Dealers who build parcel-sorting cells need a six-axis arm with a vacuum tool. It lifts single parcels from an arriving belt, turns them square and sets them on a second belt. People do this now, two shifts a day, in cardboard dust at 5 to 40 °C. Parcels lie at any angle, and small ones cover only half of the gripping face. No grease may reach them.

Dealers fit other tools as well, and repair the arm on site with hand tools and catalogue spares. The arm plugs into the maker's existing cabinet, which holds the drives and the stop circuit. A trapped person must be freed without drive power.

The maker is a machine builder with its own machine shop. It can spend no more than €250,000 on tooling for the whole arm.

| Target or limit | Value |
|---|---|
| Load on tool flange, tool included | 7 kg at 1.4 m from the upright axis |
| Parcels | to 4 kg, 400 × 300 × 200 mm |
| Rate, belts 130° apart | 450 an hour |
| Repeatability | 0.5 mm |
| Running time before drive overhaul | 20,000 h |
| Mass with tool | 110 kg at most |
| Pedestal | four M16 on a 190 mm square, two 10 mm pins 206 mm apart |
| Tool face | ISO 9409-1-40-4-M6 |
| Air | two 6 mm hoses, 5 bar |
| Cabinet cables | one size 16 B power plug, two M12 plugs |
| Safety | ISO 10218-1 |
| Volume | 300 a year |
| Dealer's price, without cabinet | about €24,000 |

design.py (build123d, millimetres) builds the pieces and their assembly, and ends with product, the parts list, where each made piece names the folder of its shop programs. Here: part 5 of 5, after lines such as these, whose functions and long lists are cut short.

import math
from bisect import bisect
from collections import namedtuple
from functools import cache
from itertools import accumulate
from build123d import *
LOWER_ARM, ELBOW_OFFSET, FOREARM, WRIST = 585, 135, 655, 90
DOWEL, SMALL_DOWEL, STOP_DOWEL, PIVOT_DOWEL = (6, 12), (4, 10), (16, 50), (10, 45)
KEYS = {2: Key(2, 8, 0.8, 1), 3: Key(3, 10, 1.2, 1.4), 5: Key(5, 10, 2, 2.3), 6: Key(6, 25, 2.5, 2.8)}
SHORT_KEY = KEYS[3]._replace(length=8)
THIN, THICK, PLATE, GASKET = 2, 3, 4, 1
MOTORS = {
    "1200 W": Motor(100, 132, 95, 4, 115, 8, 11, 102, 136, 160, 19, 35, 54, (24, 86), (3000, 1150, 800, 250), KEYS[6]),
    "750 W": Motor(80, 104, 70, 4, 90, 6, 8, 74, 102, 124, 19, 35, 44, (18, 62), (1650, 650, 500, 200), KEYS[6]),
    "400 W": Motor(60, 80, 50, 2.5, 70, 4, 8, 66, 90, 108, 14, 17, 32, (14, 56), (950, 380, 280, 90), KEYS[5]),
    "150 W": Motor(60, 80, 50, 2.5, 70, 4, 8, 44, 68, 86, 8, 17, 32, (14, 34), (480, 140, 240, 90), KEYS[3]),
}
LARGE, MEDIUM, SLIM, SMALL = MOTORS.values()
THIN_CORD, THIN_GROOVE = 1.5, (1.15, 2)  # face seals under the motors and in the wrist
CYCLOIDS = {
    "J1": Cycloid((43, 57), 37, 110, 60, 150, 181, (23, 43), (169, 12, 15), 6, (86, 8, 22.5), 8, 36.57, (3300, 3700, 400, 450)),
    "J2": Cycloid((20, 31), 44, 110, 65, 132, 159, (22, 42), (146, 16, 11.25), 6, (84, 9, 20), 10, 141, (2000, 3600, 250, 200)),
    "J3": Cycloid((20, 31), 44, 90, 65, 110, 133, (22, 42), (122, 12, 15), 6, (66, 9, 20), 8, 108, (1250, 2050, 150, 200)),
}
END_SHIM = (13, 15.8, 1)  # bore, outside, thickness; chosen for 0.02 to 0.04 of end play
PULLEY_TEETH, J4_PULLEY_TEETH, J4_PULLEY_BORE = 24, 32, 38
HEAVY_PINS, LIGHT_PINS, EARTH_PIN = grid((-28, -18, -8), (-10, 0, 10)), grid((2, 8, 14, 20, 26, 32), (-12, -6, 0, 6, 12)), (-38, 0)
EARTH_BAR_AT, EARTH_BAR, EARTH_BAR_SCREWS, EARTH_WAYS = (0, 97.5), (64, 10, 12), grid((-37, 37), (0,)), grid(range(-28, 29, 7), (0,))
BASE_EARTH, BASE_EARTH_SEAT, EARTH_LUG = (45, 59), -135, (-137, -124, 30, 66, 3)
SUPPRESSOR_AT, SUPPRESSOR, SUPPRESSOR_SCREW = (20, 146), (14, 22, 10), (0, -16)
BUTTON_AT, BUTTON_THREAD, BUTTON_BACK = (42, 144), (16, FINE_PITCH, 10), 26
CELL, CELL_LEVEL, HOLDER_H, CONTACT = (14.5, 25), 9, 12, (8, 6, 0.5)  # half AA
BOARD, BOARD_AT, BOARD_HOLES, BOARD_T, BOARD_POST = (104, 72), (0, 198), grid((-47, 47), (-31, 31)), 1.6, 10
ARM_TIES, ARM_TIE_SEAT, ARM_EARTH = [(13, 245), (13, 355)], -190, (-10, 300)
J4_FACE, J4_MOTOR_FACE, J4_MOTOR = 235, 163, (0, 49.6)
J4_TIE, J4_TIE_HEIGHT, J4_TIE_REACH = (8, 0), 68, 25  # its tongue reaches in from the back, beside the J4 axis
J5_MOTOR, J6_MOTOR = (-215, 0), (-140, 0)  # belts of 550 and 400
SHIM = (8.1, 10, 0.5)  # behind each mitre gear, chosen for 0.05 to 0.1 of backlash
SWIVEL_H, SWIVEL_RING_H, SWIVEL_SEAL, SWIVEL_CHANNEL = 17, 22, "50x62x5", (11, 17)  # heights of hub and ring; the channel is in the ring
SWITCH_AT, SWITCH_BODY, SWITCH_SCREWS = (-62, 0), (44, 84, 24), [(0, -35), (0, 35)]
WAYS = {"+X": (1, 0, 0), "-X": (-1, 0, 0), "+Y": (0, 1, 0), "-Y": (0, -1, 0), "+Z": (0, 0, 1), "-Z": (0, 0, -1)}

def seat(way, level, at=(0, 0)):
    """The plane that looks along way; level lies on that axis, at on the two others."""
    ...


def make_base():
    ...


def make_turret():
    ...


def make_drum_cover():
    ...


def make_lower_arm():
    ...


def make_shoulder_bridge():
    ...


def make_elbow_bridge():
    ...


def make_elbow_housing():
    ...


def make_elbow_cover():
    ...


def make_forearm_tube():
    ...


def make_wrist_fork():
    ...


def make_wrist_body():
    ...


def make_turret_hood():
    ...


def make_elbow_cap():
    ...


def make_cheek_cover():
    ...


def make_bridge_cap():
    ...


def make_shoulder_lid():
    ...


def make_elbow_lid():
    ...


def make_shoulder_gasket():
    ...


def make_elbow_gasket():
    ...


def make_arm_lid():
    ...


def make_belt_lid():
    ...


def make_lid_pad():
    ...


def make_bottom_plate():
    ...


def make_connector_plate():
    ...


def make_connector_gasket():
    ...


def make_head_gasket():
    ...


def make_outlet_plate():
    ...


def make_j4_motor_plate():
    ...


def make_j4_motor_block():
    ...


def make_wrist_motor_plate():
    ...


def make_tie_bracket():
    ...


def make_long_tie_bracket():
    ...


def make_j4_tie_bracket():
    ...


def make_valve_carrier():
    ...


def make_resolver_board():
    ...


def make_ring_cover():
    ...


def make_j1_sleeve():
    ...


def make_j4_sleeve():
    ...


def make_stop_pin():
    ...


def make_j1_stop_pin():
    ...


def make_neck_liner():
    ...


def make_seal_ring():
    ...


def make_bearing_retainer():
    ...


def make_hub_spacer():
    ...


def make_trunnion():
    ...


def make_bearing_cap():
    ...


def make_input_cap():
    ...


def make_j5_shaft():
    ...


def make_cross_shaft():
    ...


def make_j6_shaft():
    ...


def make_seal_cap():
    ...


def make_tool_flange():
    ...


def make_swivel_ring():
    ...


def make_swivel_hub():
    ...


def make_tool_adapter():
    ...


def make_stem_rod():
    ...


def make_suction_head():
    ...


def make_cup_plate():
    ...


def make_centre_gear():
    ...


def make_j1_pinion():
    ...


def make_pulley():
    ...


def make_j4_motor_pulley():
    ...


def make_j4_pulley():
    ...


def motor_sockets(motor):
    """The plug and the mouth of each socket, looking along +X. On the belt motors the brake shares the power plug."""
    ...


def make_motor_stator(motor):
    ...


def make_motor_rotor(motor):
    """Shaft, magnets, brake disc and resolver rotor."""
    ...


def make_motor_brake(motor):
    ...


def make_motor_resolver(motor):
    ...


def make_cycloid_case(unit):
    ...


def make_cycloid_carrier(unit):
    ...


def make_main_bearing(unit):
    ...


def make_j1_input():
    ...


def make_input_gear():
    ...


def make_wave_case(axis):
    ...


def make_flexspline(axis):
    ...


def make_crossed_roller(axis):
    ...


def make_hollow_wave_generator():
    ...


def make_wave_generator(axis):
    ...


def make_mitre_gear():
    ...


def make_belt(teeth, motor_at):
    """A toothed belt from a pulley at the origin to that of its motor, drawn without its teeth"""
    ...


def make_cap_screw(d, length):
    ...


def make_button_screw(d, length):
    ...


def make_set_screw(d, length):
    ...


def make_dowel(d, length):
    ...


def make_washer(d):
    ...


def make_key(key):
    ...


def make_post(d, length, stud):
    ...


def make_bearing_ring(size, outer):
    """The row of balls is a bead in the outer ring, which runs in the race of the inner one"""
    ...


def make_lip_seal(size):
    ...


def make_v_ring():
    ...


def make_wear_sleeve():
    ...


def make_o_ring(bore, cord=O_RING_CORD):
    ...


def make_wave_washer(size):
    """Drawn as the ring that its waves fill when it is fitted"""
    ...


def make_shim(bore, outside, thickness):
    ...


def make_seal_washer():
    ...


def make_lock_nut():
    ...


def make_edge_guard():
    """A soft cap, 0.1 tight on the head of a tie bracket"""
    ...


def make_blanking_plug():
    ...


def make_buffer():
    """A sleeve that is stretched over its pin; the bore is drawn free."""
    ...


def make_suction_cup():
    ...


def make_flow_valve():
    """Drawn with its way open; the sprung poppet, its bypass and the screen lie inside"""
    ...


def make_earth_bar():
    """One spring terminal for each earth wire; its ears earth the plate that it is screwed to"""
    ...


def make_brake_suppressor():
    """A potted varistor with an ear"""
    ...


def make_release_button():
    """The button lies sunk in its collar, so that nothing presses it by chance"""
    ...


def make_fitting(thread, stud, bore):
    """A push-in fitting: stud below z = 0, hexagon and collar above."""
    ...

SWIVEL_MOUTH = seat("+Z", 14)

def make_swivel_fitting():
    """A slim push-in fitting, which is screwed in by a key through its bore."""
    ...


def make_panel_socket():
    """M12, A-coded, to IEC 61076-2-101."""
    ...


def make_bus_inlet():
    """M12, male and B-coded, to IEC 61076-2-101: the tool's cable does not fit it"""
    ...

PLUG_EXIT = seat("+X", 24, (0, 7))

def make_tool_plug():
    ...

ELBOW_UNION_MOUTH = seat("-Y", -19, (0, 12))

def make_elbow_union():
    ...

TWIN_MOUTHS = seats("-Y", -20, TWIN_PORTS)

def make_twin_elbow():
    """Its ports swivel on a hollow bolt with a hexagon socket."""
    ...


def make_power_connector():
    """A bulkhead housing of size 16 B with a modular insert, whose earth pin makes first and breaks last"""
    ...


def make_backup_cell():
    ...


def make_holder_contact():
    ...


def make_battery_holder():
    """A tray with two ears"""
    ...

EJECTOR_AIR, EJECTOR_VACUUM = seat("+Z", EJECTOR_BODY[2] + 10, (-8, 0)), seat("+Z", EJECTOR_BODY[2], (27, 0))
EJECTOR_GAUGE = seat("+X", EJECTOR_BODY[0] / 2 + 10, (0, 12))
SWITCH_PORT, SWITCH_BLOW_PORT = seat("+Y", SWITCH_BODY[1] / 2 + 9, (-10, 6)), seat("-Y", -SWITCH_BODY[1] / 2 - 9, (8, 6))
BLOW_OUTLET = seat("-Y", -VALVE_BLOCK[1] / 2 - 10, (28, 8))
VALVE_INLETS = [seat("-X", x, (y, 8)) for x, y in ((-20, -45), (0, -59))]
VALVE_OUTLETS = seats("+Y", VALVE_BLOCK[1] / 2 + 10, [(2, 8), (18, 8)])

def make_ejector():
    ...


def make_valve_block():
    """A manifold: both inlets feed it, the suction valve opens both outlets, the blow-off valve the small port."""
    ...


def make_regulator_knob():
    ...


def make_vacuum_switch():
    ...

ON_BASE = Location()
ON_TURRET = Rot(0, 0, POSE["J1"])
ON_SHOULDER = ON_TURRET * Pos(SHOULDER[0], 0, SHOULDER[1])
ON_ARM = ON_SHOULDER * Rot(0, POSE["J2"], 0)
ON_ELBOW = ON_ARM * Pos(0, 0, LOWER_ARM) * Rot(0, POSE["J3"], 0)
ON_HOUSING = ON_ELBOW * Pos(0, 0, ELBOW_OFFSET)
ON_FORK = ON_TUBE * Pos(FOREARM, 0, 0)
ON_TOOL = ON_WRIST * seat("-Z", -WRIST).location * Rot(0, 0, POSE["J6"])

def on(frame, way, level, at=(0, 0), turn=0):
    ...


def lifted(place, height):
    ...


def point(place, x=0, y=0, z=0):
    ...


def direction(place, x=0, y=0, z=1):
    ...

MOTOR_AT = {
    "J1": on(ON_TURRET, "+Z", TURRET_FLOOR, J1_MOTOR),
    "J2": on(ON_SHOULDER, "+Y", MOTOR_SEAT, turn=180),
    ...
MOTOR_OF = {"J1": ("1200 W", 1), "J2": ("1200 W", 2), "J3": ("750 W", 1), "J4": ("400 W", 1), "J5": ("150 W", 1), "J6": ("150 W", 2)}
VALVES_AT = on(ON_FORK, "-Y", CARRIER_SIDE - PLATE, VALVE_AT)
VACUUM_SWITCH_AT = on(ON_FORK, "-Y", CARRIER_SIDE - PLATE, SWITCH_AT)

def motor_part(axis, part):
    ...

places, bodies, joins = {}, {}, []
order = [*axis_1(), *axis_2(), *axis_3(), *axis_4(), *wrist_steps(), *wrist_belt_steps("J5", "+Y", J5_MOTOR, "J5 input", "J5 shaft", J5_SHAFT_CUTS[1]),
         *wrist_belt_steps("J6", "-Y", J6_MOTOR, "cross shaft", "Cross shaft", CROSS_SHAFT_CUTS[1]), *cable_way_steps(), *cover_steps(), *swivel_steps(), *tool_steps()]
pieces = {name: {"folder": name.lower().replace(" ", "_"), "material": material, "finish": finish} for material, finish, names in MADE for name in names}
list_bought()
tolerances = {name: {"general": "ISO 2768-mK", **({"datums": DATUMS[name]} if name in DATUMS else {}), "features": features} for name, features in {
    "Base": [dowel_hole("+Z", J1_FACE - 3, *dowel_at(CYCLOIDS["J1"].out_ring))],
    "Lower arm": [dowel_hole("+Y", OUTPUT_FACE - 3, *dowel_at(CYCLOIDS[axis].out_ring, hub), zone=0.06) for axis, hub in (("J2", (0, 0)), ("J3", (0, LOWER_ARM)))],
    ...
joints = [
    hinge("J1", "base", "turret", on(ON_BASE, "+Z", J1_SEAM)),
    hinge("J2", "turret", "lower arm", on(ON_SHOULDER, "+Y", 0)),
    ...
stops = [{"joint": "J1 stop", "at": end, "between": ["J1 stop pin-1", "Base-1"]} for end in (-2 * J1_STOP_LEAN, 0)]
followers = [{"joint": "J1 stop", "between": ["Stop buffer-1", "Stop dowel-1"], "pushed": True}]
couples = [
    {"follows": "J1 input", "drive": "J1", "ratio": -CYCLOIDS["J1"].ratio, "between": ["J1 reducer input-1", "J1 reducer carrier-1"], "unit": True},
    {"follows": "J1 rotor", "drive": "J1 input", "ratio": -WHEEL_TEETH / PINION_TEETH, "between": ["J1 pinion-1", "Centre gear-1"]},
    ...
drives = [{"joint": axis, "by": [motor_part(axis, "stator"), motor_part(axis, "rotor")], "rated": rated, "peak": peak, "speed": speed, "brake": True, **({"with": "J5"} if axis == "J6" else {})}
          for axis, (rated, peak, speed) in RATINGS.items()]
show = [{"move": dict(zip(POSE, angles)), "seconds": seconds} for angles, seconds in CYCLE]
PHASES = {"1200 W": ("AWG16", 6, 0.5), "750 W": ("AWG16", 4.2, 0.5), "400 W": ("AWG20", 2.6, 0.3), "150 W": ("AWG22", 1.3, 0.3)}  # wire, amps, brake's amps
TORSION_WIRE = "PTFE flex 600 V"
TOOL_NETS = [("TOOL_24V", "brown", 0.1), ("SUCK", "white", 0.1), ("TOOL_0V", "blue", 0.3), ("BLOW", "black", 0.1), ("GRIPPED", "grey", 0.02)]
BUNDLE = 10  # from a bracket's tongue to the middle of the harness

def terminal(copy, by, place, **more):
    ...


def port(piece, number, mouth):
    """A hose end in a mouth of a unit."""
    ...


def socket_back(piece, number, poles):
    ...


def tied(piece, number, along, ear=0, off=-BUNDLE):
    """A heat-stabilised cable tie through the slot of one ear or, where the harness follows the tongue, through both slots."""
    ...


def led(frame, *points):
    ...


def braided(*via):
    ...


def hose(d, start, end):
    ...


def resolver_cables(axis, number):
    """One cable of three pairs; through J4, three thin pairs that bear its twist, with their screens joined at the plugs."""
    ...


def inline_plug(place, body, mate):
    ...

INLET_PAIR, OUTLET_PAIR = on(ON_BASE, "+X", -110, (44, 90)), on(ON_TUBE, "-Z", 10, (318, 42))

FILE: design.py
def arm_harness():
    """It is drawn in from the base and tied with each joint in the middle of its range; the two plates are plugged to it before they go on."""
    insert, button = on(places["Power connector"][0], "-Z", -12), on(places["Release button"][0], "-Z", -BUTTON_BACK)
    pins = {f"{kind}{k}": point(insert, *at) for kind, field in (("H", HEAVY_PINS), ("L", LIGHT_PINS)) for k, at in enumerate(field, 1)}
    heavy, light = (iter([f"power.{pin}" for pin in pins if pin[0] == kind]) for kind in "HL")
    earth, arm_earth = on(ON_BASE, "-X", BASE_EARTH_SEAT, BASE_EARTH), on(ON_ARM, "+Y", ARM_TIE_SEAT, ARM_EARTH)
    bar, ways = lifted(places["Earth bar"][0], EARTH_BAR[2]), (f"earth bar.{k + 1}" for k in range(len(EARTH_WAYS)))
    poles = {f"release {k}": on(button, "+Z", 0, (side, 0)) for k, side in enumerate((-2.5, 2.5), 1)}
    ends = {"power": terminal("Power connector-1", "ferrule", insert, pins={**pins, "PE": point(insert, *EARTH_PIN)}),
            "earth bar": terminal("Earth bar-1", "ferrule", bar, pins={str(k): point(bar, *at) for k, at in enumerate(EARTH_WAYS, 1)}),
            "base earth": {"on": "Earth screw M4x6-4", "by": "ring M4", "at": point(earth), "out": WAYS["+Z"], "row": direction(earth)},
            "arm earth": {"on": "Earth screw M4x6-1", "by": "ring M4", "at": point(arm_earth), "out": direction(arm_earth, 1, 0, 0), "row": direction(arm_earth)},
            **{pole: terminal("Release button-1", "ferrule", at, pins={pin: point(at, 0, v) for pin, v in zip(("NC", "C", "NO"), (-4, 0, 4))}) for pole, at in poles.items()},
            "suppressor": terminal("Brake suppressor-1", "lead", lifted(places["Brake suppressor"][0], SUPPRESSOR[2])),
            "brakes": {"by": "splice", "at": point(ON_BASE, -70, 45, 75), "along": WAYS["-Y"], "body": "base"},
            "brake return": {"by": "splice", "at": point(ON_BASE, -70, -45, 75), "along": WAYS["+Y"], "body": "base"},
            "tool in": inline_plug(INLET_PAIR, "base", "Inlet lead.plug"), "tool out": inline_plug(OUTLET_PAIR, "forearm", "Outlet lead.plug")}
    all_brakes = round(sum(PHASES[size][2] for size, _ in MOTOR_OF.values()), 1)
    wires = [["PE", next(ways), end, f"{gauge} {TORSION_WIRE} green-yellow"] for end, gauge in (("power.PE", "AWG14"), ("base earth.1", "AWG14"), ("arm earth.1", "AWG16"))]
    wires += [[net, start, end, f"AWG20 {TORSION_WIRE} {colour}", all_brakes] for net, start, end, colour in (
        ("BRAKE_OUT", next(light), "release 1.NC", "violet"), ("RELEASE_24V", next(light), "release 2.C", "brown"), ("RELEASE_LINK", "release 2.NO", "release 1.NO", "brown"),
        ("BRAKES", "release 1.C", "brakes.1", "orange"), ("BRAKE_0V", next(light), "brake return.1", "blue"))]
    wires += [["BRAKES", "brakes.1", next(light), f"AWG20 {TORSION_WIRE} orange", 0.01],
              ["BRAKES", "suppressor.1", "brakes.1", "AWG20 orange"], ["BRAKE_0V", "suppressor.2", "brake return.1", "AWG20 blue"]]
    wires += [[net, f"tool in.{k}", f"tool out.{k}", f"AWG26 {TORSION_WIRE} {colour}", amps] for k, (net, colour, amps) in enumerate(TOOL_NETS, 1)]
    cables = [hose(6, f"air in {k}", f"air out {k}") for k in (1, 2)]
    for k in (1, 2):
        ends |= {f"air in {k}": port("Air union", k, seat("-Z", -12)), f"air out {k}": port("Rotary union", k, seat("-Z", -12))}
    for number, (axis, (size, _)) in enumerate(MOTOR_OF.items(), 1):
        (gauge, amps, brake), sockets = PHASES[size], motor_sockets(MOTORS[size])
        ends |= {f"{axis} {use}": terminal(motor_part(axis, "resolver"), plug, MOTOR_AT[axis] * mouth.location) for use, (plug, mouth) in sockets.items()}
        ends[f"{axis} input"] = {"board": "Resolver board-1", "ref": axis, "keyed": "numbered sleeves and stepped lengths"}
        phase_pins, plus, minus = (heavy, f"{axis} brake.1", f"{axis} brake.2") if "brake" in sockets else (light, f"{axis} power.5", f"{axis} power.6")
        wires += [[f"{axis}_{phase}", next(phase_pins), f"{axis} power.{pin}", f"{gauge} {TORSION_WIRE} {colour}", amps] for pin, (phase, colour) in enumerate(zip("UVW", ("red", "white", "black")), 1)]
        wires += [["PE", next(ways), f"{axis} power.4", f"{gauge} {TORSION_WIRE} green-yellow"],
                  ["BRAKES", "brakes.1", plus, f"AWG24 {TORSION_WIRE} orange", brake], ["BRAKE_0V", "brake return.1", minus, f"AWG24 {TORSION_WIRE} blue", brake]]
        cables += resolver_cables(axis, number)
    # In the turret the bracket stands between the harness and the J1 motor.
    holds = {"base": tied("Long tie bracket", 2, "+Z", off=THICK + BUNDLE), "turret": tied("Long tie bracket", 1, "-Y", 1, THICK + BUNDLE),
             "shoulder": tied("Tie bracket", 4, "+Y", -1), "arm low": tied("Tie bracket", 1, "+Y", 1), "arm high": tied("Tie bracket", 2, "+Y", -1),
             "elbow": tied("Tie bracket", 5, "-Y", -1), "J4 rear": tied("J4 tie bracket", 1, "+Z", off=-J4_TIE[0]), "fork": tied("Tie bracket", 3, "-Z", off=-5),
             "button": {"at": point(button, 0, 0, 32), "along": direction(button)},
             "housing": {"at": point(ON_HOUSING, 100, -48, -8), "along": direction(ON_HOUSING, -1, 0.5, -0.5)}}
    # Across the joints the wires lie loose and greased in acetal liners, so that they can twist; between the joints they are sleeved.
    # At J4 they are tied at both ends of a straight stretch on the axis. The hoses pass the front tie and turn in their unions instead of twisting.
    runs = [["power", 98, "base"], ["earth bar", 85, "base"], ["base earth", 100, "earth bar"],
            *([pole, 29, "button"] for pole in poles), ["button", 65, "base"], ["suppressor", 90, "base"], ["brakes", 95, "base"], ["brake return", 95, "base"],
            ["tool in", 75, "base"], ["air in 1", 97, *led(ON_BASE, (-127, -26, 136)), "base"], ["air in 2", 97, *led(ON_BASE, (-127, 26, 136)), "base"],
            *([f"{axis} input", length, "base"] for axis, length in zip(MOTOR_OF, (110, 105, 100, 100, 105, 110))),
            ["base", 510, *led(ON_BASE, (-25, 0, 150), (0, 0, 240), (0, 0, 375)), "turret"],
            braided("turret", 308, *led(ON_SHOULDER, (-167, -100, -120), (-165, -190, -124), (-130, -243, -102)), "shoulder"),
            ["shoulder", 411, *led(ON_SHOULDER, (-15, -238, -14), (0, -205, 0)), *led(ON_ARM, (5, -168, 50)), "arm low"],
            braided("arm low", 85, "arm high"), ["arm low", 64, "arm earth"],
            ["arm high", 400, *led(ON_ARM, (5, -166, LOWER_ARM - 50)), *led(ON_ELBOW, (0, -205, 0), (15, -235, 20)), "elbow"],
            braided("elbow", 265, *led(ON_HOUSING, (108, -222, -6), (124, -170, 8), (124, -80, 6)), "housing"),
            braided("housing", 180, *led(ON_HOUSING, (30, -48, -32), (0, -26, -16)), "J4 rear"),
            ["J4 rear", 320, *led(ON_HOUSING, (170, 0, -4), (245, 0, -4)), "fork"], ["fork", 70, "tool out"],
            ["J4 rear", 332, *led(ON_HOUSING, (170, -4, 5), (245, -4, 5), (290, -14, 0)), "air out 1"], ["J4 rear", 344, *led(ON_HOUSING, (170, 4, 5), (245, 4, 5), (305, 8, 2)), "air out 2"]]
    # To each motor: its branch, where the branch forks in the motor's frame, and the length from there to each socket.
    branches = {"J1": (["turret", 134, *led(ON_TURRET, (-5, -52, 460), (8, -25, 485))], (80, 0, 148), "-X", (42, 43, 51)),
                "J2": (["turret", 290, *led(ON_TURRET, (5, -55, 438), (35, 0, 438), (74, 45, 490), (82, 85, 535))], (72, 0, 118), "+Z", (49, 50, 56)),
                "J3": (["housing", 185, *led(ON_HOUSING, (45, -5, -55), (5, 45, -80))], (58, 0, 80), "+Z", (47, 47, 52)),
                "J4": (["housing", 40], (46, -35, 95), "+Y", (35, 59)),
                "J5": (["fork", 39], (60, 8, 58), "-X", (47, 46)),
                "J6": (["fork", 260, *led(ON_FORK, (-285, 8, 10), (-245, 5, 39), (-190, 0, 39), (-177, -12, 15))], (40, 0, 42), "+Z", (44, 50))}
    for axis, (branch, at, way, lengths) in branches.items():
        holds[axis] = {"at": point(MOTOR_AT[axis], *at), "along": direction(MOTOR_AT[axis], *WAYS[way])}
        runs += [{"via": [*branch, axis], "cover": "spiral"}, *([axis, length, f"{axis} {use}"] for use, length in zip(motor_sockets(MOTORS[MOTOR_OF[axis][0]]), lengths))]
    return {"name": "Arm harness", "after": "Connector gasket-1", "ends": ends, "holds": holds, "runs": runs, "wires": wires, "cables": cables}


def socket_lead(name, number, after, length, pair, body, mate):
    """The short lead that a tool socket gets on the bench."""
    return {"name": name, "after": after, "ends": {"socket": socket_back("Panel socket", number, 5), "plug": inline_plug(on(pair, "-Z", 0), body, f"Arm harness.{mate}")},
            "runs": [["socket", length, "plug"]],
            "wires": [[net, f"socket.{k}", f"plug.{k}", f"AWG26 {TORSION_WIRE} {colour}", amps] for k, (net, colour, amps) in enumerate(TOOL_NETS, 1)]}


def board_lead(name, ref, start, length, cores):
    return {"name": name, "after": "Backup cell-1", "ends": {"start": start, "board": {"board": "Resolver board-1", "ref": ref}},
            "runs": [{"via": ["start", length, "board"], "cover": "twisted"}],
            "wires": [[net, f"start.{pole}", f"board.{k}", f"AWG26 {colour}", amps] for k, (net, pole, colour, amps) in enumerate(cores, 1)]}


def outside_hose(name, d, start, length, points, end, frame=ON_FORK):
    return {"name": name, "ends": {"start": start, "end": end}, "runs": [["start", length, *led(frame, *points), "end"]], "cables": [hose(d, "start", "end")]}

def outside_cable(name, d, start, length, points, end, nets):
    cores = [[net, str(k), str(k), colour, amps] for k, (net, colour, amps) in enumerate(nets, 1)]
    return {"name": name, "ends": {"start": start, "end": end}, "runs": [["start", length, *led(ON_FORK, *points), "end"]],
            "cables": [{"kind": f"{len(nets)}x0.14 grey cable", "d": d, "from": "start", "to": "end", "cores": cores}]}


HEAD_MOUTH = seat("+Z", 14)
harnesses = [
    arm_harness(),
    socket_lead("Inlet lead", 1, "Backup cell-1", 62, INLET_PAIR, "base", "tool in"),
    socket_lead("Outlet lead", 2, "Lock nut-7", 75, OUTLET_PAIR, "forearm", "tool out"),
    board_lead("Bus lead", "J7", socket_back("Bus inlet", 1, 4), 145, [("+24V", 1, "brown", 0.3), ("GND", 3, "blue", 0.3), ("BUS_A", 2, "white", 0.02), ("BUS_B", 4, "black", 0.02)]),
    board_lead("Battery lead", "J8", terminal("Battery holder-1", "lead", on(places["Battery holder"][0], "+Z", HOLDER_H, (0, 13.75))), 85, [("CELL", 1, "red", 0.01), ("GND", 2, "black", 0.01)]),
    outside_hose("Supply hose 1", 6, port("Rotary union", 2, ELBOW_UNION_MOUTH), 252, [(-275, -72, 52), (-228, -92, -8), (-185, -88, -48)], port("Valve block", 1, VALVE_INLETS[0])),
    outside_hose("Supply hose 2", 6, port("Rotary union", 1, ELBOW_UNION_MOUTH), 293, [(-285, -74, 48), (-234, -92, -14), (-180, -88, -62)], port("Valve block", 1, VALVE_INLETS[1])),
    outside_hose("Ejector hose 1", 6, port("Valve block", 1, VALVE_OUTLETS[0]), 178, [(-152, -84, 88), (-198, -52, 122)], port("Ejector", 1, EJECTOR_AIR)),
    outside_hose("Ejector hose 2", 6, port("Valve block", 1, VALVE_OUTLETS[1]), 220, [(-135, -86, 95), (-188, -56, 128), (-208, 0, 126)], port("Ejector", 2, EJECTOR_AIR)),
    outside_hose("Gauge hose", 4, port("Ejector", 1, EJECTOR_GAUGE), 128, [(-90, -45, 82)], port("Vacuum switch", 1, SWITCH_PORT)),
    outside_hose("Blow-off hose", 4, port("Valve block", 1, BLOW_OUTLET), 92, [(-78, -84, -84)], port("Vacuum switch", 1, SWITCH_BLOW_PORT)),
    outside_hose("Vacuum hose 1", 6, port("Elbow union", 1, ELBOW_UNION_MOUTH), 560, [(-135, -85, 145), (-64, -125, 195), (15, -145, 135), (55, -140, 15), (57, -105, -66)], port("Swivel fitting", 1, SWIVEL_MOUTH)),
    outside_hose("Vacuum hose 2", 6, port("Elbow union", 2, ELBOW_UNION_MOUTH), 600, [(-125, -50, 150), (-58, -110, 205), (25, -140, 145), (67, -138, 22), (69, -105, -58)], port("Swivel fitting", 2, SWIVEL_MOUTH)),
    outside_hose("Stem hose 1", 6, port("Twin elbow", 1, TWIN_MOUTHS[0]), 135, [(-26, 42, 68)], port("Hose fitting", 1, HEAD_MOUTH), ON_TOOL),
    outside_hose("Stem hose 2", 6, port("Twin elbow", 1, TWIN_MOUTHS[1]), 130, [(-37, 33, 68)], port("Hose fitting", 2, HEAD_MOUTH), ON_TOOL),
    outside_cable("Tool cable", 4, terminal("Panel socket-2", "M12 5", places["Tool plug"][0] * PLUG_EXIT.location, drawn="Tool plug-1"), 318, [(-270, 1, 78), (-150, 1, 72), (-90, -50, 60), (-64, -74, 60)],
                  terminal("Vacuum switch-1", "lead", on(VACUUM_SWITCH_AT, "+Y", SWITCH_BODY[1] / 2, (10, 6.5))), TOOL_NETS),
    outside_cable("Valve cable", 3.5, terminal("Vacuum switch-1", "lead", on(VACUUM_SWITCH_AT, "-Y", -SWITCH_BODY[1] / 2, (-8, 6.5))), 98, [(-93, -96, -72)],
                  terminal("Valve block-1", "lead", on(VALVES_AT, "-Y", -36, (10, 24))), TOOL_NETS[1:4]),
]


if __name__ == "__main__":
    assembly = Compound(children=[
        places["J1 sleeve"][0] * make_j1_sleeve(),  # J1 sleeve-1
        places["O-ring 41x2"][0] * make_o_ring(41),  # O-ring 41x2-1
        places["Base"][0] * make_base(),  # Base-1
        places["J1 reducer case"][0] * make_cycloid_case(CYCLOIDS["J1"]),  # J1 reducer case-1
        *[at * piece for piece in [make_main_bearing(CYCLOIDS["J1"])] for at in places["J1 main bearing"]],  # J1 main bearing
        places["J1 reducer carrier"][0] * make_cycloid_carrier(CYCLOIDS["J1"]),  # J1 reducer carrier-1
        places["J1 reducer input"][0] * make_j1_input(),  # J1 reducer input-1
        places["O-ring 147x2"][0] * make_o_ring(147),  # O-ring 147x2-1
        places["O-ring 61x2"][0] * make_o_ring(61),  # O-ring 61x2-1
        places["Centre gear"][0] * make_centre_gear(),  # Centre gear-1
        *[at * piece for piece in [make_cap_screw(4, 16)] for at in places["Cap screw M4x16"]],  # Cap screw M4x16
        *[at * piece for piece in [make_dowel(*DOWEL)] for at in places["Dowel"]],  # Dowel
        *[at * piece for piece in [make_dowel(*STOP_DOWEL)] for at in places["Stop dowel"]],  # Stop dowel
        places["Pivot dowel"][0] * make_dowel(*PIVOT_DOWEL),  # Pivot dowel-1
        places["J1 stop pin"][0] * make_j1_stop_pin(),  # J1 stop pin-1
        places["Wear sleeve"][0] * make_wear_sleeve(),  # Wear sleeve-1
        *[at * piece for piece in [make_washer(5)] for at in places["Washer M5"]],  # Washer M5
        *[at * piece for piece in [make_washer(8)] for at in places["Washer M8"]],  # Washer M8
        *[at * piece for piece in [make_washer(10)] for at in places["Washer M10"]],  # Washer M10
        places["Turret"][0] * make_turret(),  # Turret-1
        places["Lip seal 40x62x7"][0] * make_lip_seal("40x62x7"),  # Lip seal 40x62x7-1
        places["Bearing 6810 inner ring"][0] * make_bearing_ring("6810", outer=False),  # Bearing 6810 inner ring-1
        places["Bearing 6810 outer ring"][0] * make_bearing_ring("6810", outer=True),  # Bearing 6810 outer ring-1
        *[at * piece for piece in [make_cap_screw(6, 30)] for at in places["Cap screw M6x30"]],  # Cap screw M6x30
        *[at * piece for piece in [make_set_screw(10, 8)] for at in places["Grease plug"]],  # Grease plug
        *[at * piece for piece in [make_motor_stator(LARGE)] for at in places["Motor stator 1200 W"]],  # Motor stator 1200 W
        *[at * piece for piece in [make_motor_brake(LARGE)] for at in places["Motor brake 1200 W"]],  # Motor brake 1200 W
        *[at * piece for piece in [make_motor_resolver(LARGE)] for at in places["Motor resolver 1200 W"]],  # Motor resolver 1200 W
        *[at * piece for piece in [make_motor_rotor(LARGE)] for at in places["Motor rotor 1200 W"]],  # Motor rotor 1200 W
        *[at * piece for piece in [make_o_ring(96, THIN_CORD)] for at in places["O-ring 96x1.5"]],  # O-ring 96x1.5
        places["J1 pinion"][0] * make_j1_pinion(),  # J1 pinion-1
        places["Set screw M4x5"][0] * make_set_screw(4, 5),  # Set screw M4x5-1
        *[at * piece for piece in [make_cap_screw(8, 25)] for at in places["Cap screw M8x25"]],  # Cap screw M8x25
        *[at * piece for piece in [make_cap_screw(8, 20)] for at in places["Cap screw M8x20"]],  # Cap screw M8x20
        *[at * piece for piece in [make_long_tie_bracket()] for at in places["Long tie bracket"]],  # Long tie bracket
        *[at * piece for piece in [make_edge_guard()] for at in places["Edge guard"]],  # Edge guard
        *[at * piece for piece in [make_button_screw(4, 8)] for at in places["Button screw M4x8"]],  # Button screw M4x8
        *[at * piece for piece in [make_buffer()] for at in places["Pale stop buffer"]],  # Pale stop buffer
        *[at * piece for piece in [make_lip_seal("30x42x7")] for at in places["Lip seal 30x42x7"]],  # Lip seal 30x42x7
        places["J2 reducer case"][0] * make_cycloid_case(CYCLOIDS["J2"]),  # J2 reducer case-1
        *[at * piece for piece in [make_main_bearing(CYCLOIDS["J2"])] for at in places["J2 main bearing"]],  # J2 main bearing
        places["J2 reducer carrier"][0] * make_cycloid_carrier(CYCLOIDS["J2"]),  # J2 reducer carrier-1
        places["O-ring 129x2"][0] * make_o_ring(129),  # O-ring 129x2-1
        *[at * piece for piece in [make_o_ring(38)] for at in places["O-ring 38x2"]],  # O-ring 38x2
        places["J2 input gear"][0] * make_input_gear(),  # J2 input gear-1
        *[at * piece for piece in [make_seal_washer()] for at in places["Seal washer"]],  # Seal washer
        *[at * piece for piece in [make_cap_screw(5, 55)] for at in places["Cap screw M5x55"]],  # Cap screw M5x55
        places["Lower arm"][0] * make_lower_arm(),  # Lower arm-1
        *[at * piece for piece in [make_cap_screw(10, 30)] for at in places["Cap screw M10x30"]],  # Cap screw M10x30
        places["Stop pin"][0] * make_stop_pin(),  # Stop pin-1
        places["Ring cover"][0] * make_ring_cover(),  # Ring cover-1
        *[at * piece for piece in [make_button_screw(4, 16)] for at in places["Button screw M4x16"]],  # Button screw M4x16
        *[at * piece for piece in [make_seal_ring()] for at in places["Seal ring"]],  # Seal ring
        *[at * piece for piece in [make_v_ring()] for at in places["V-ring"]],  # V-ring
        *[at * piece for piece in [make_neck_liner()] for at in places["Neck liner"]],  # Neck liner
        *[at * piece for piece in [make_button_screw(3, 10)] for at in places["Button screw M3x10"]],  # Button screw M3x10
        *[at * piece for piece in [make_button_screw(4, 6)] for at in places["Earth screw M4x6"]],  # Earth screw M4x6
        *[at * piece for piece in [make_tie_bracket()] for at in places["Tie bracket"]],  # Tie bracket
        places["Elbow housing"][0] * make_elbow_housing(),  # Elbow housing-1
        *[at * piece for piece in [make_buffer()] for at in places["Stop buffer"]],  # Stop buffer
        places["J3 reducer case"][0] * make_cycloid_case(CYCLOIDS["J3"]),  # J3 reducer case-1
        *[at * piece for piece in [make_main_bearing(CYCLOIDS["J3"])] for at in places["J3 main bearing"]],  # J3 main bearing
        places["J3 reducer carrier"][0] * make_cycloid_carrier(CYCLOIDS["J3"]),  # J3 reducer carrier-1
        places["O-ring 107x2"][0] * make_o_ring(107),  # O-ring 107x2-1
        *[at * piece for piece in [make_cap_screw(8, 30)] for at in places["Cap screw M8x30"]],  # Cap screw M8x30
        places["Motor stator 750 W"][0] * make_motor_stator(MEDIUM),  # Motor stator 750 W-1
        places["Motor brake 750 W"][0] * make_motor_brake(MEDIUM),  # Motor brake 750 W-1
        places["Motor resolver 750 W"][0] * make_motor_resolver(MEDIUM),  # Motor resolver 750 W-1
        places["Motor rotor 750 W"][0] * make_motor_rotor(MEDIUM),  # Motor rotor 750 W-1
        places["O-ring 71x1.5"][0] * make_o_ring(71, THIN_CORD),  # O-ring 71x1.5-1
        places["J3 input gear"][0] * make_input_gear(),  # J3 input gear-1
        *[at * piece for piece in [make_cap_screw(6, 16)] for at in places["Cap screw M6x16"]],  # Cap screw M6x16
        places["J4 reducer case"][0] * make_wave_case("J4"),  # J4 reducer case-1
        places["J4 crossed roller bearing"][0] * make_crossed_roller("J4"),  # J4 crossed roller bearing-1
        places["J4 flexspline"][0] * make_flexspline("J4"),  # J4 flexspline-1
        places["J4 wave generator"][0] * make_hollow_wave_generator(),  # J4 wave generator-1
        *[at * piece for piece in [make_key(KEYS[2])] for at in places["Key 2x2x8"]],  # Key 2x2x8
        *[at * piece for piece in [make_key(KEYS[3])] for at in places["Key 3x3x10"]],  # Key 3x3x10
        places["Motor stator 400 W"][0] * make_motor_stator(SLIM),  # Motor stator 400 W-1
        places["Motor brake 400 W"][0] * make_motor_brake(SLIM),  # Motor brake 400 W-1
        places["Motor resolver 400 W"][0] * make_motor_resolver(SLIM),  # Motor resolver 400 W-1
        places["Motor rotor 400 W"][0] * make_motor_rotor(SLIM),  # Motor rotor 400 W-1
        places["J4 motor pulley"][0] * make_j4_motor_pulley(),  # J4 motor pulley-1
        *[at * piece for piece in [make_set_screw(3, 6)] for at in places["Set screw M3x6"]],  # Set screw M3x6
        places["J4 pulley"][0] * make_j4_pulley(),  # J4 pulley-1
        *[at * piece for piece in [make_set_screw(3, 3)] for at in places["Set screw M3x3"]],  # Set screw M3x3
        *[at * piece for piece in [make_j4_motor_block()] for at in places["J4 motor block"]],  # J4 motor block
        *[at * piece for piece in [make_washer(4)] for at in places["Washer M4"]],  # Washer M4
        places["J4 tie bracket"][0] * make_j4_tie_bracket(),  # J4 tie bracket-1
        *[at * piece for piece in [make_cap_screw(4, 25)] for at in places["Cap screw M4x25"]],  # Cap screw M4x25
        *[at * piece for piece in [make_motor_stator(SMALL)] for at in places["Motor stator 150 W"]],  # Motor stator 150 W
        *[at * piece for piece in [make_motor_brake(SMALL)] for at in places["Motor brake 150 W"]],  # Motor brake 150 W
        *[at * piece for piece in [make_motor_resolver(SMALL)] for at in places["Motor resolver 150 W"]],  # Motor resolver 150 W
        *[at * piece for piece in [make_motor_rotor(SMALL)] for at in places["Motor rotor 150 W"]],  # Motor rotor 150 W
        places["J4 motor plate"][0] * make_j4_motor_plate(),  # J4 motor plate-1
        *[at * piece for piece in [make_button_screw(4, 10)] for at in places["Button screw M4x10"]],  # Button screw M4x10
        *[at * piece for piece in [make_pulley()] for at in places["Pulley"]],  # Pulley
        *[at * piece for piece in [make_set_screw(3, 10)] for at in places["Set screw M3x10"]],  # Set screw M3x10
        places["J4 belt"][0] * make_belt(J4_PULLEY_TEETH, J4_MOTOR),  # J4 belt-1
        places["Forearm tube"][0] * make_forearm_tube(),  # Forearm tube-1
        *[at * piece for piece in [make_cap_screw(5, 20)] for at in places["Cap screw M5x20"]],  # Cap screw M5x20
        places["J4 sleeve"][0] * make_j4_sleeve(),  # J4 sleeve-1
        *[at * piece for piece in [make_button_screw(3, 8)] for at in places["Button screw M3x8"]],  # Button screw M3x8
        places["Button screw M6x10"][0] * make_button_screw(6, 10),  # Button screw M6x10-1
        places["Wrist fork"][0] * make_wrist_fork(),  # Wrist fork-1
        *[at * piece for piece in [make_cap_screw(6, 25)] for at in places["Cap screw M6x25"]],  # Cap screw M6x25
        places["J6 shaft"][0] * make_j6_shaft(),  # J6 shaft-1
        *[at * piece for piece in [make_bearing_ring("688", outer=False)] for at in places["Bearing 688 inner ring"]],  # Bearing 688 inner ring
        *[at * piece for piece in [make_bearing_ring("688", outer=True)] for at in places["Bearing 688 outer ring"]],  # Bearing 688 outer ring
        *[at * piece for piece in [make_hub_spacer()] for at in places["Hub spacer"]],  # Hub spacer
        places["Bearing 698 inner ring"][0] * make_bearing_ring("698", outer=False),  # Bearing 698 inner ring-1
        places["Bearing 698 outer ring"][0] * make_bearing_ring("698", outer=True),  # Bearing 698 outer ring-1
        places["Bearing 608 inner ring"][0] * make_bearing_ring("608", outer=False),  # Bearing 608 inner ring-1
        places["Bearing 608 outer ring"][0] * make_bearing_ring("608", outer=True),  # Bearing 608 outer ring-1
        *[at * piece for piece in [make_shim(*SHIM)] for at in places["Mesh shim"]],  # Mesh shim
        *[at * piece for piece in [make_shim(*END_SHIM)] for at in places["End play shim"]],  # End play shim
        places["Wave washer 698"][0] * make_wave_washer("698"),  # Wave washer 698-1
        *[at * piece for piece in [make_key(SHORT_KEY)] for at in places["Key 3x3x8"]],  # Key 3x3x8
        places["Small dowel"][0] * make_dowel(*SMALL_DOWEL),  # Small dowel-1
        places["O-ring 24x1.5"][0] * make_o_ring(24, THIN_CORD),  # O-ring 24x1.5-1
        places["O-ring 42x1.5"][0] * make_o_ring(42, THIN_CORD),  # O-ring 42x1.5-1
        places["O-ring 48x1.5"][0] * make_o_ring(48, THIN_CORD),  # O-ring 48x1.5-1
        places["O-ring 63x1.5"][0] * make_o_ring(63, THIN_CORD),  # O-ring 63x1.5-1
        *[at * piece for piece in [make_o_ring(46, THIN_CORD)] for at in places["O-ring 46x1.5"]],  # O-ring 46x1.5
        places["Bearing retainer"][0] * make_bearing_retainer(),  # Bearing retainer-1
        *[at * piece for piece in [make_cap_screw(4, 20)] for at in places["Cap screw M4x20"]],  # Cap screw M4x20
        places["Wrist body"][0] * make_wrist_body(),  # Wrist body-1
        places["J5 reducer case"][0] * make_wave_case("J5"),  # J5 reducer case-1
        places["J5 crossed roller bearing"][0] * make_crossed_roller("J5"),  # J5 crossed roller bearing-1
        places["J5 flexspline"][0] * make_flexspline("J5"),  # J5 flexspline-1
        places["J5 wave generator"][0] * make_wave_generator("J5"),  # J5 wave generator-1
        *[at * piece for piece in [make_cap_screw(4, 12)] for at in places["Cap screw M4x12"]],  # Cap screw M4x12
        *[at * piece for piece in [make_mitre_gear()] for at in places["Mitre gear"]],  # Mitre gear
        places["J6 reducer case"][0] * make_wave_case("J6"),  # J6 reducer case-1
        places["J6 crossed roller bearing"][0] * make_crossed_roller("J6"),  # J6 crossed roller bearing-1
        places["J6 flexspline"][0] * make_flexspline("J6"),  # J6 flexspline-1
        places["J6 wave generator"][0] * make_wave_generator("J6"),  # J6 wave generator-1
        *[at * piece for piece in [make_cap_screw(3, 30)] for at in places["Cap screw M3x30"]],  # Cap screw M3x30
        places["Tool flange"][0] * make_tool_flange(),  # Tool flange-1
        *[at * piece for piece in [make_cap_screw(4, 10)] for at in places["Cap screw M4x10"]],  # Cap screw M4x10
        places["Seal cap"][0] * make_seal_cap(),  # Seal cap-1
        places["Lip seal 50x62x5"][0] * make_lip_seal("50x62x5"),  # Lip seal 50x62x5-1
        *[at * piece for piece in [make_cap_screw(3, 16)] for at in places["Cap screw M3x16"]],  # Cap screw M3x16
        *[at * piece for piece in [make_cap_screw(3, 25)] for at in places["Cap screw M3x25"]],  # Cap screw M3x25
        places["Input cap"][0] * make_input_cap(),  # Input cap-1
        places["J5 shaft"][0] * make_j5_shaft(),  # J5 shaft-1
        places["Trunnion"][0] * make_trunnion(),  # Trunnion-1
        places["Cross shaft"][0] * make_cross_shaft(),  # Cross shaft-1
        places["Bearing cap"][0] * make_bearing_cap(),  # Bearing cap-1
        places["Bearing 6805 inner ring"][0] * make_bearing_ring("6805", outer=False),  # Bearing 6805 inner ring-1
        places["Bearing 6805 outer ring"][0] * make_bearing_ring("6805", outer=True),  # Bearing 6805 outer ring-1
        *[at * piece for piece in [make_button_screw(3, 6)] for at in places["Button screw M3x6"]],  # Button screw M3x6
        *[at * piece for piece in [make_cap_screw(3, 12)] for at in places["Cap screw M3x12"]],  # Cap screw M3x12
        *[at * piece for piece in [make_wrist_motor_plate()] for at in places["Wrist motor plate"]],  # Wrist motor plate
        places["J5 belt"][0] * make_belt(PULLEY_TEETH, J5_MOTOR),  # J5 belt-1
        places["J6 belt"][0] * make_belt(PULLEY_TEETH, J6_MOTOR),  # J6 belt-1
        places["Connector plate"][0] * make_connector_plate(),  # Connector plate-1
        places["Power connector"][0] * make_power_connector(),  # Power connector-1
        places["Release button"][0] * make_release_button(),  # Release button-1
        places["Earth bar"][0] * make_earth_bar(),  # Earth bar-1
        places["Brake suppressor"][0] * make_brake_suppressor(),  # Brake suppressor-1
        places["Bus inlet"][0] * make_bus_inlet(),  # Bus inlet-1
        *[at * piece for piece in [make_fitting(12, 12, 6)] for at in places["Air union"]],  # Air union
        *[at * piece for piece in [make_panel_socket()] for at in places["Panel socket"]],  # Panel socket
        *[at * piece for piece in [make_lock_nut()] for at in places["Lock nut"]],  # Lock nut
        *[at * piece for piece in [make_post(3, BOARD_POST, THICK)] for at in places["Board post"]],  # Board post
        places["Resolver board"][0] * make_resolver_board(),  # Resolver board-1
        places["Battery holder"][0] * make_battery_holder(),  # Battery holder-1
        *[at * piece for piece in [make_holder_contact()] for at in places["Holder contact"]],  # Holder contact
        places["Backup cell"][0] * make_backup_cell(),  # Backup cell-1
        places["Connector gasket"][0] * make_connector_gasket(),  # Connector gasket-1
        places["Shoulder bridge"][0] * make_shoulder_bridge(),  # Shoulder bridge-1
        places["Elbow bridge"][0] * make_elbow_bridge(),  # Elbow bridge-1
        places["Outlet plate"][0] * make_outlet_plate(),  # Outlet plate-1
        *[at * piece for piece in [make_elbow_union()] for at in places["Elbow union"]],  # Elbow union
        *[at * piece for piece in [make_elbow_union()] for at in places["Rotary union"]],  # Rotary union
        places["Shoulder gasket"][0] * make_shoulder_gasket(),  # Shoulder gasket-1
        places["Shoulder lid"][0] * make_shoulder_lid(),  # Shoulder lid-1
        places["Elbow gasket"][0] * make_elbow_gasket(),  # Elbow gasket-1
        places["Elbow lid"][0] * make_elbow_lid(),  # Elbow lid-1
        places["Bridge cap"][0] * make_bridge_cap(),  # Bridge cap-1
        places["Bottom plate"][0] * make_bottom_plate(),  # Bottom plate-1
        places["Turret hood"][0] * make_turret_hood(),  # Turret hood-1
        places["Drum cover"][0] * make_drum_cover(),  # Drum cover-1
        places["Arm lid"][0] * make_arm_lid(),  # Arm lid-1
        places["Elbow cover"][0] * make_elbow_cover(),  # Elbow cover-1
        places["Belt lid"][0] * make_belt_lid(),  # Belt lid-1
        places["Lid pad"][0] * make_lid_pad(),  # Lid pad-1
        places["Elbow cap"][0] * make_elbow_cap(),  # Elbow cap-1
        *[at * piece for piece in [make_cheek_cover()] for at in places["Cheek cover"]],  # Cheek cover
        places["Swivel ring"][0] * make_swivel_ring(),  # Swivel ring-1
        *[at * piece for piece in [make_swivel_fitting()] for at in places["Swivel fitting"]],  # Swivel fitting
        *[at * piece for piece in [make_lip_seal(SWIVEL_SEAL)] for at in places["Swivel seal"]],  # Swivel seal
        places["Swivel hub"][0] * make_swivel_hub(),  # Swivel hub-1
        places["Twin elbow"][0] * make_twin_elbow(),  # Twin elbow-1
        places["Tool adapter"][0] * make_tool_adapter(),  # Tool adapter-1
        *[at * piece for piece in [make_cap_screw(5, 16)] for at in places["Cap screw M5x16"]],  # Cap screw M5x16
        *[at * piece for piece in [make_stem_rod()] for at in places["Stem rod"]],  # Stem rod
        places["Valve block"][0] * make_valve_block(),  # Valve block-1
        places["Regulator knob"][0] * make_regulator_knob(),  # Regulator knob-1
        places["Suction head"][0] * make_suction_head(),  # Suction head-1
        *[at * piece for piece in [make_cap_screw(5, 30)] for at in places["Cap screw M5x30"]],  # Cap screw M5x30
        places["Head gasket"][0] * make_head_gasket(),  # Head gasket-1
        places["Cup plate"][0] * make_cup_plate(),  # Cup plate-1
        *[at * piece for piece in [make_flow_valve()] for at in places["Flow valve"]],  # Flow valve
        *[at * piece for piece in [make_suction_cup()] for at in places["Suction cup"]],  # Suction cup
        *[at * piece for piece in [make_fitting(10, 7, 5)] for at in places["Hose fitting"]],  # Hose fitting
        places["Valve carrier"][0] * make_valve_carrier(),  # Valve carrier-1
        *[at * piece for piece in [make_cap_screw(5, 10)] for at in places["Cap screw M5x10"]],  # Cap screw M5x10
        *[at * piece for piece in [make_ejector()] for at in places["Ejector"]],  # Ejector
        places["Blanking plug"][0] * make_blanking_plug(),  # Blanking plug-1
        places["Vacuum switch"][0] * make_vacuum_switch(),  # Vacuum switch-1
        places["Tool plug"][0] * make_tool_plug(),  # Tool plug-1
    ])

    product = {
        "name": "Six-axis parcel sorting robot arm with vacuum tool",
        "yearly": 300,
        "pieces": pieces,
        "bodies": bodies,
        "joins": joins,
        "joints": joints,
        "stops": stops,
        "followers": followers,
        "couples": couples,
        "drives": drives,
        "tools": [{"on": "Tool flange-1", "at": point(ON_TOOL), "payload_kg": 7}],
        "harnesses": harnesses,
        "tolerances": tolerances,
        "order": order,
        "show": show,
        "stands": False,
        "mounted": ["Base-1"],
        "spec": {"grams": 82000,
                 "mates": [["Tool flange-1", "PCD 40"]],
                 "flows": [{"of": "air", "bar": 0.7, "in": point(places["Suction cup"][0], z=0), "out": point(places["Hose fitting"][0], z=10), "bore": 4},
                           {"of": "air", "bar": 0.7, "in": point(places["Twin elbow"][0], z=10), "out": point(places["Swivel fitting"][0], z=10), "bore": 3}]},  # 0.7 bar below the room
    }
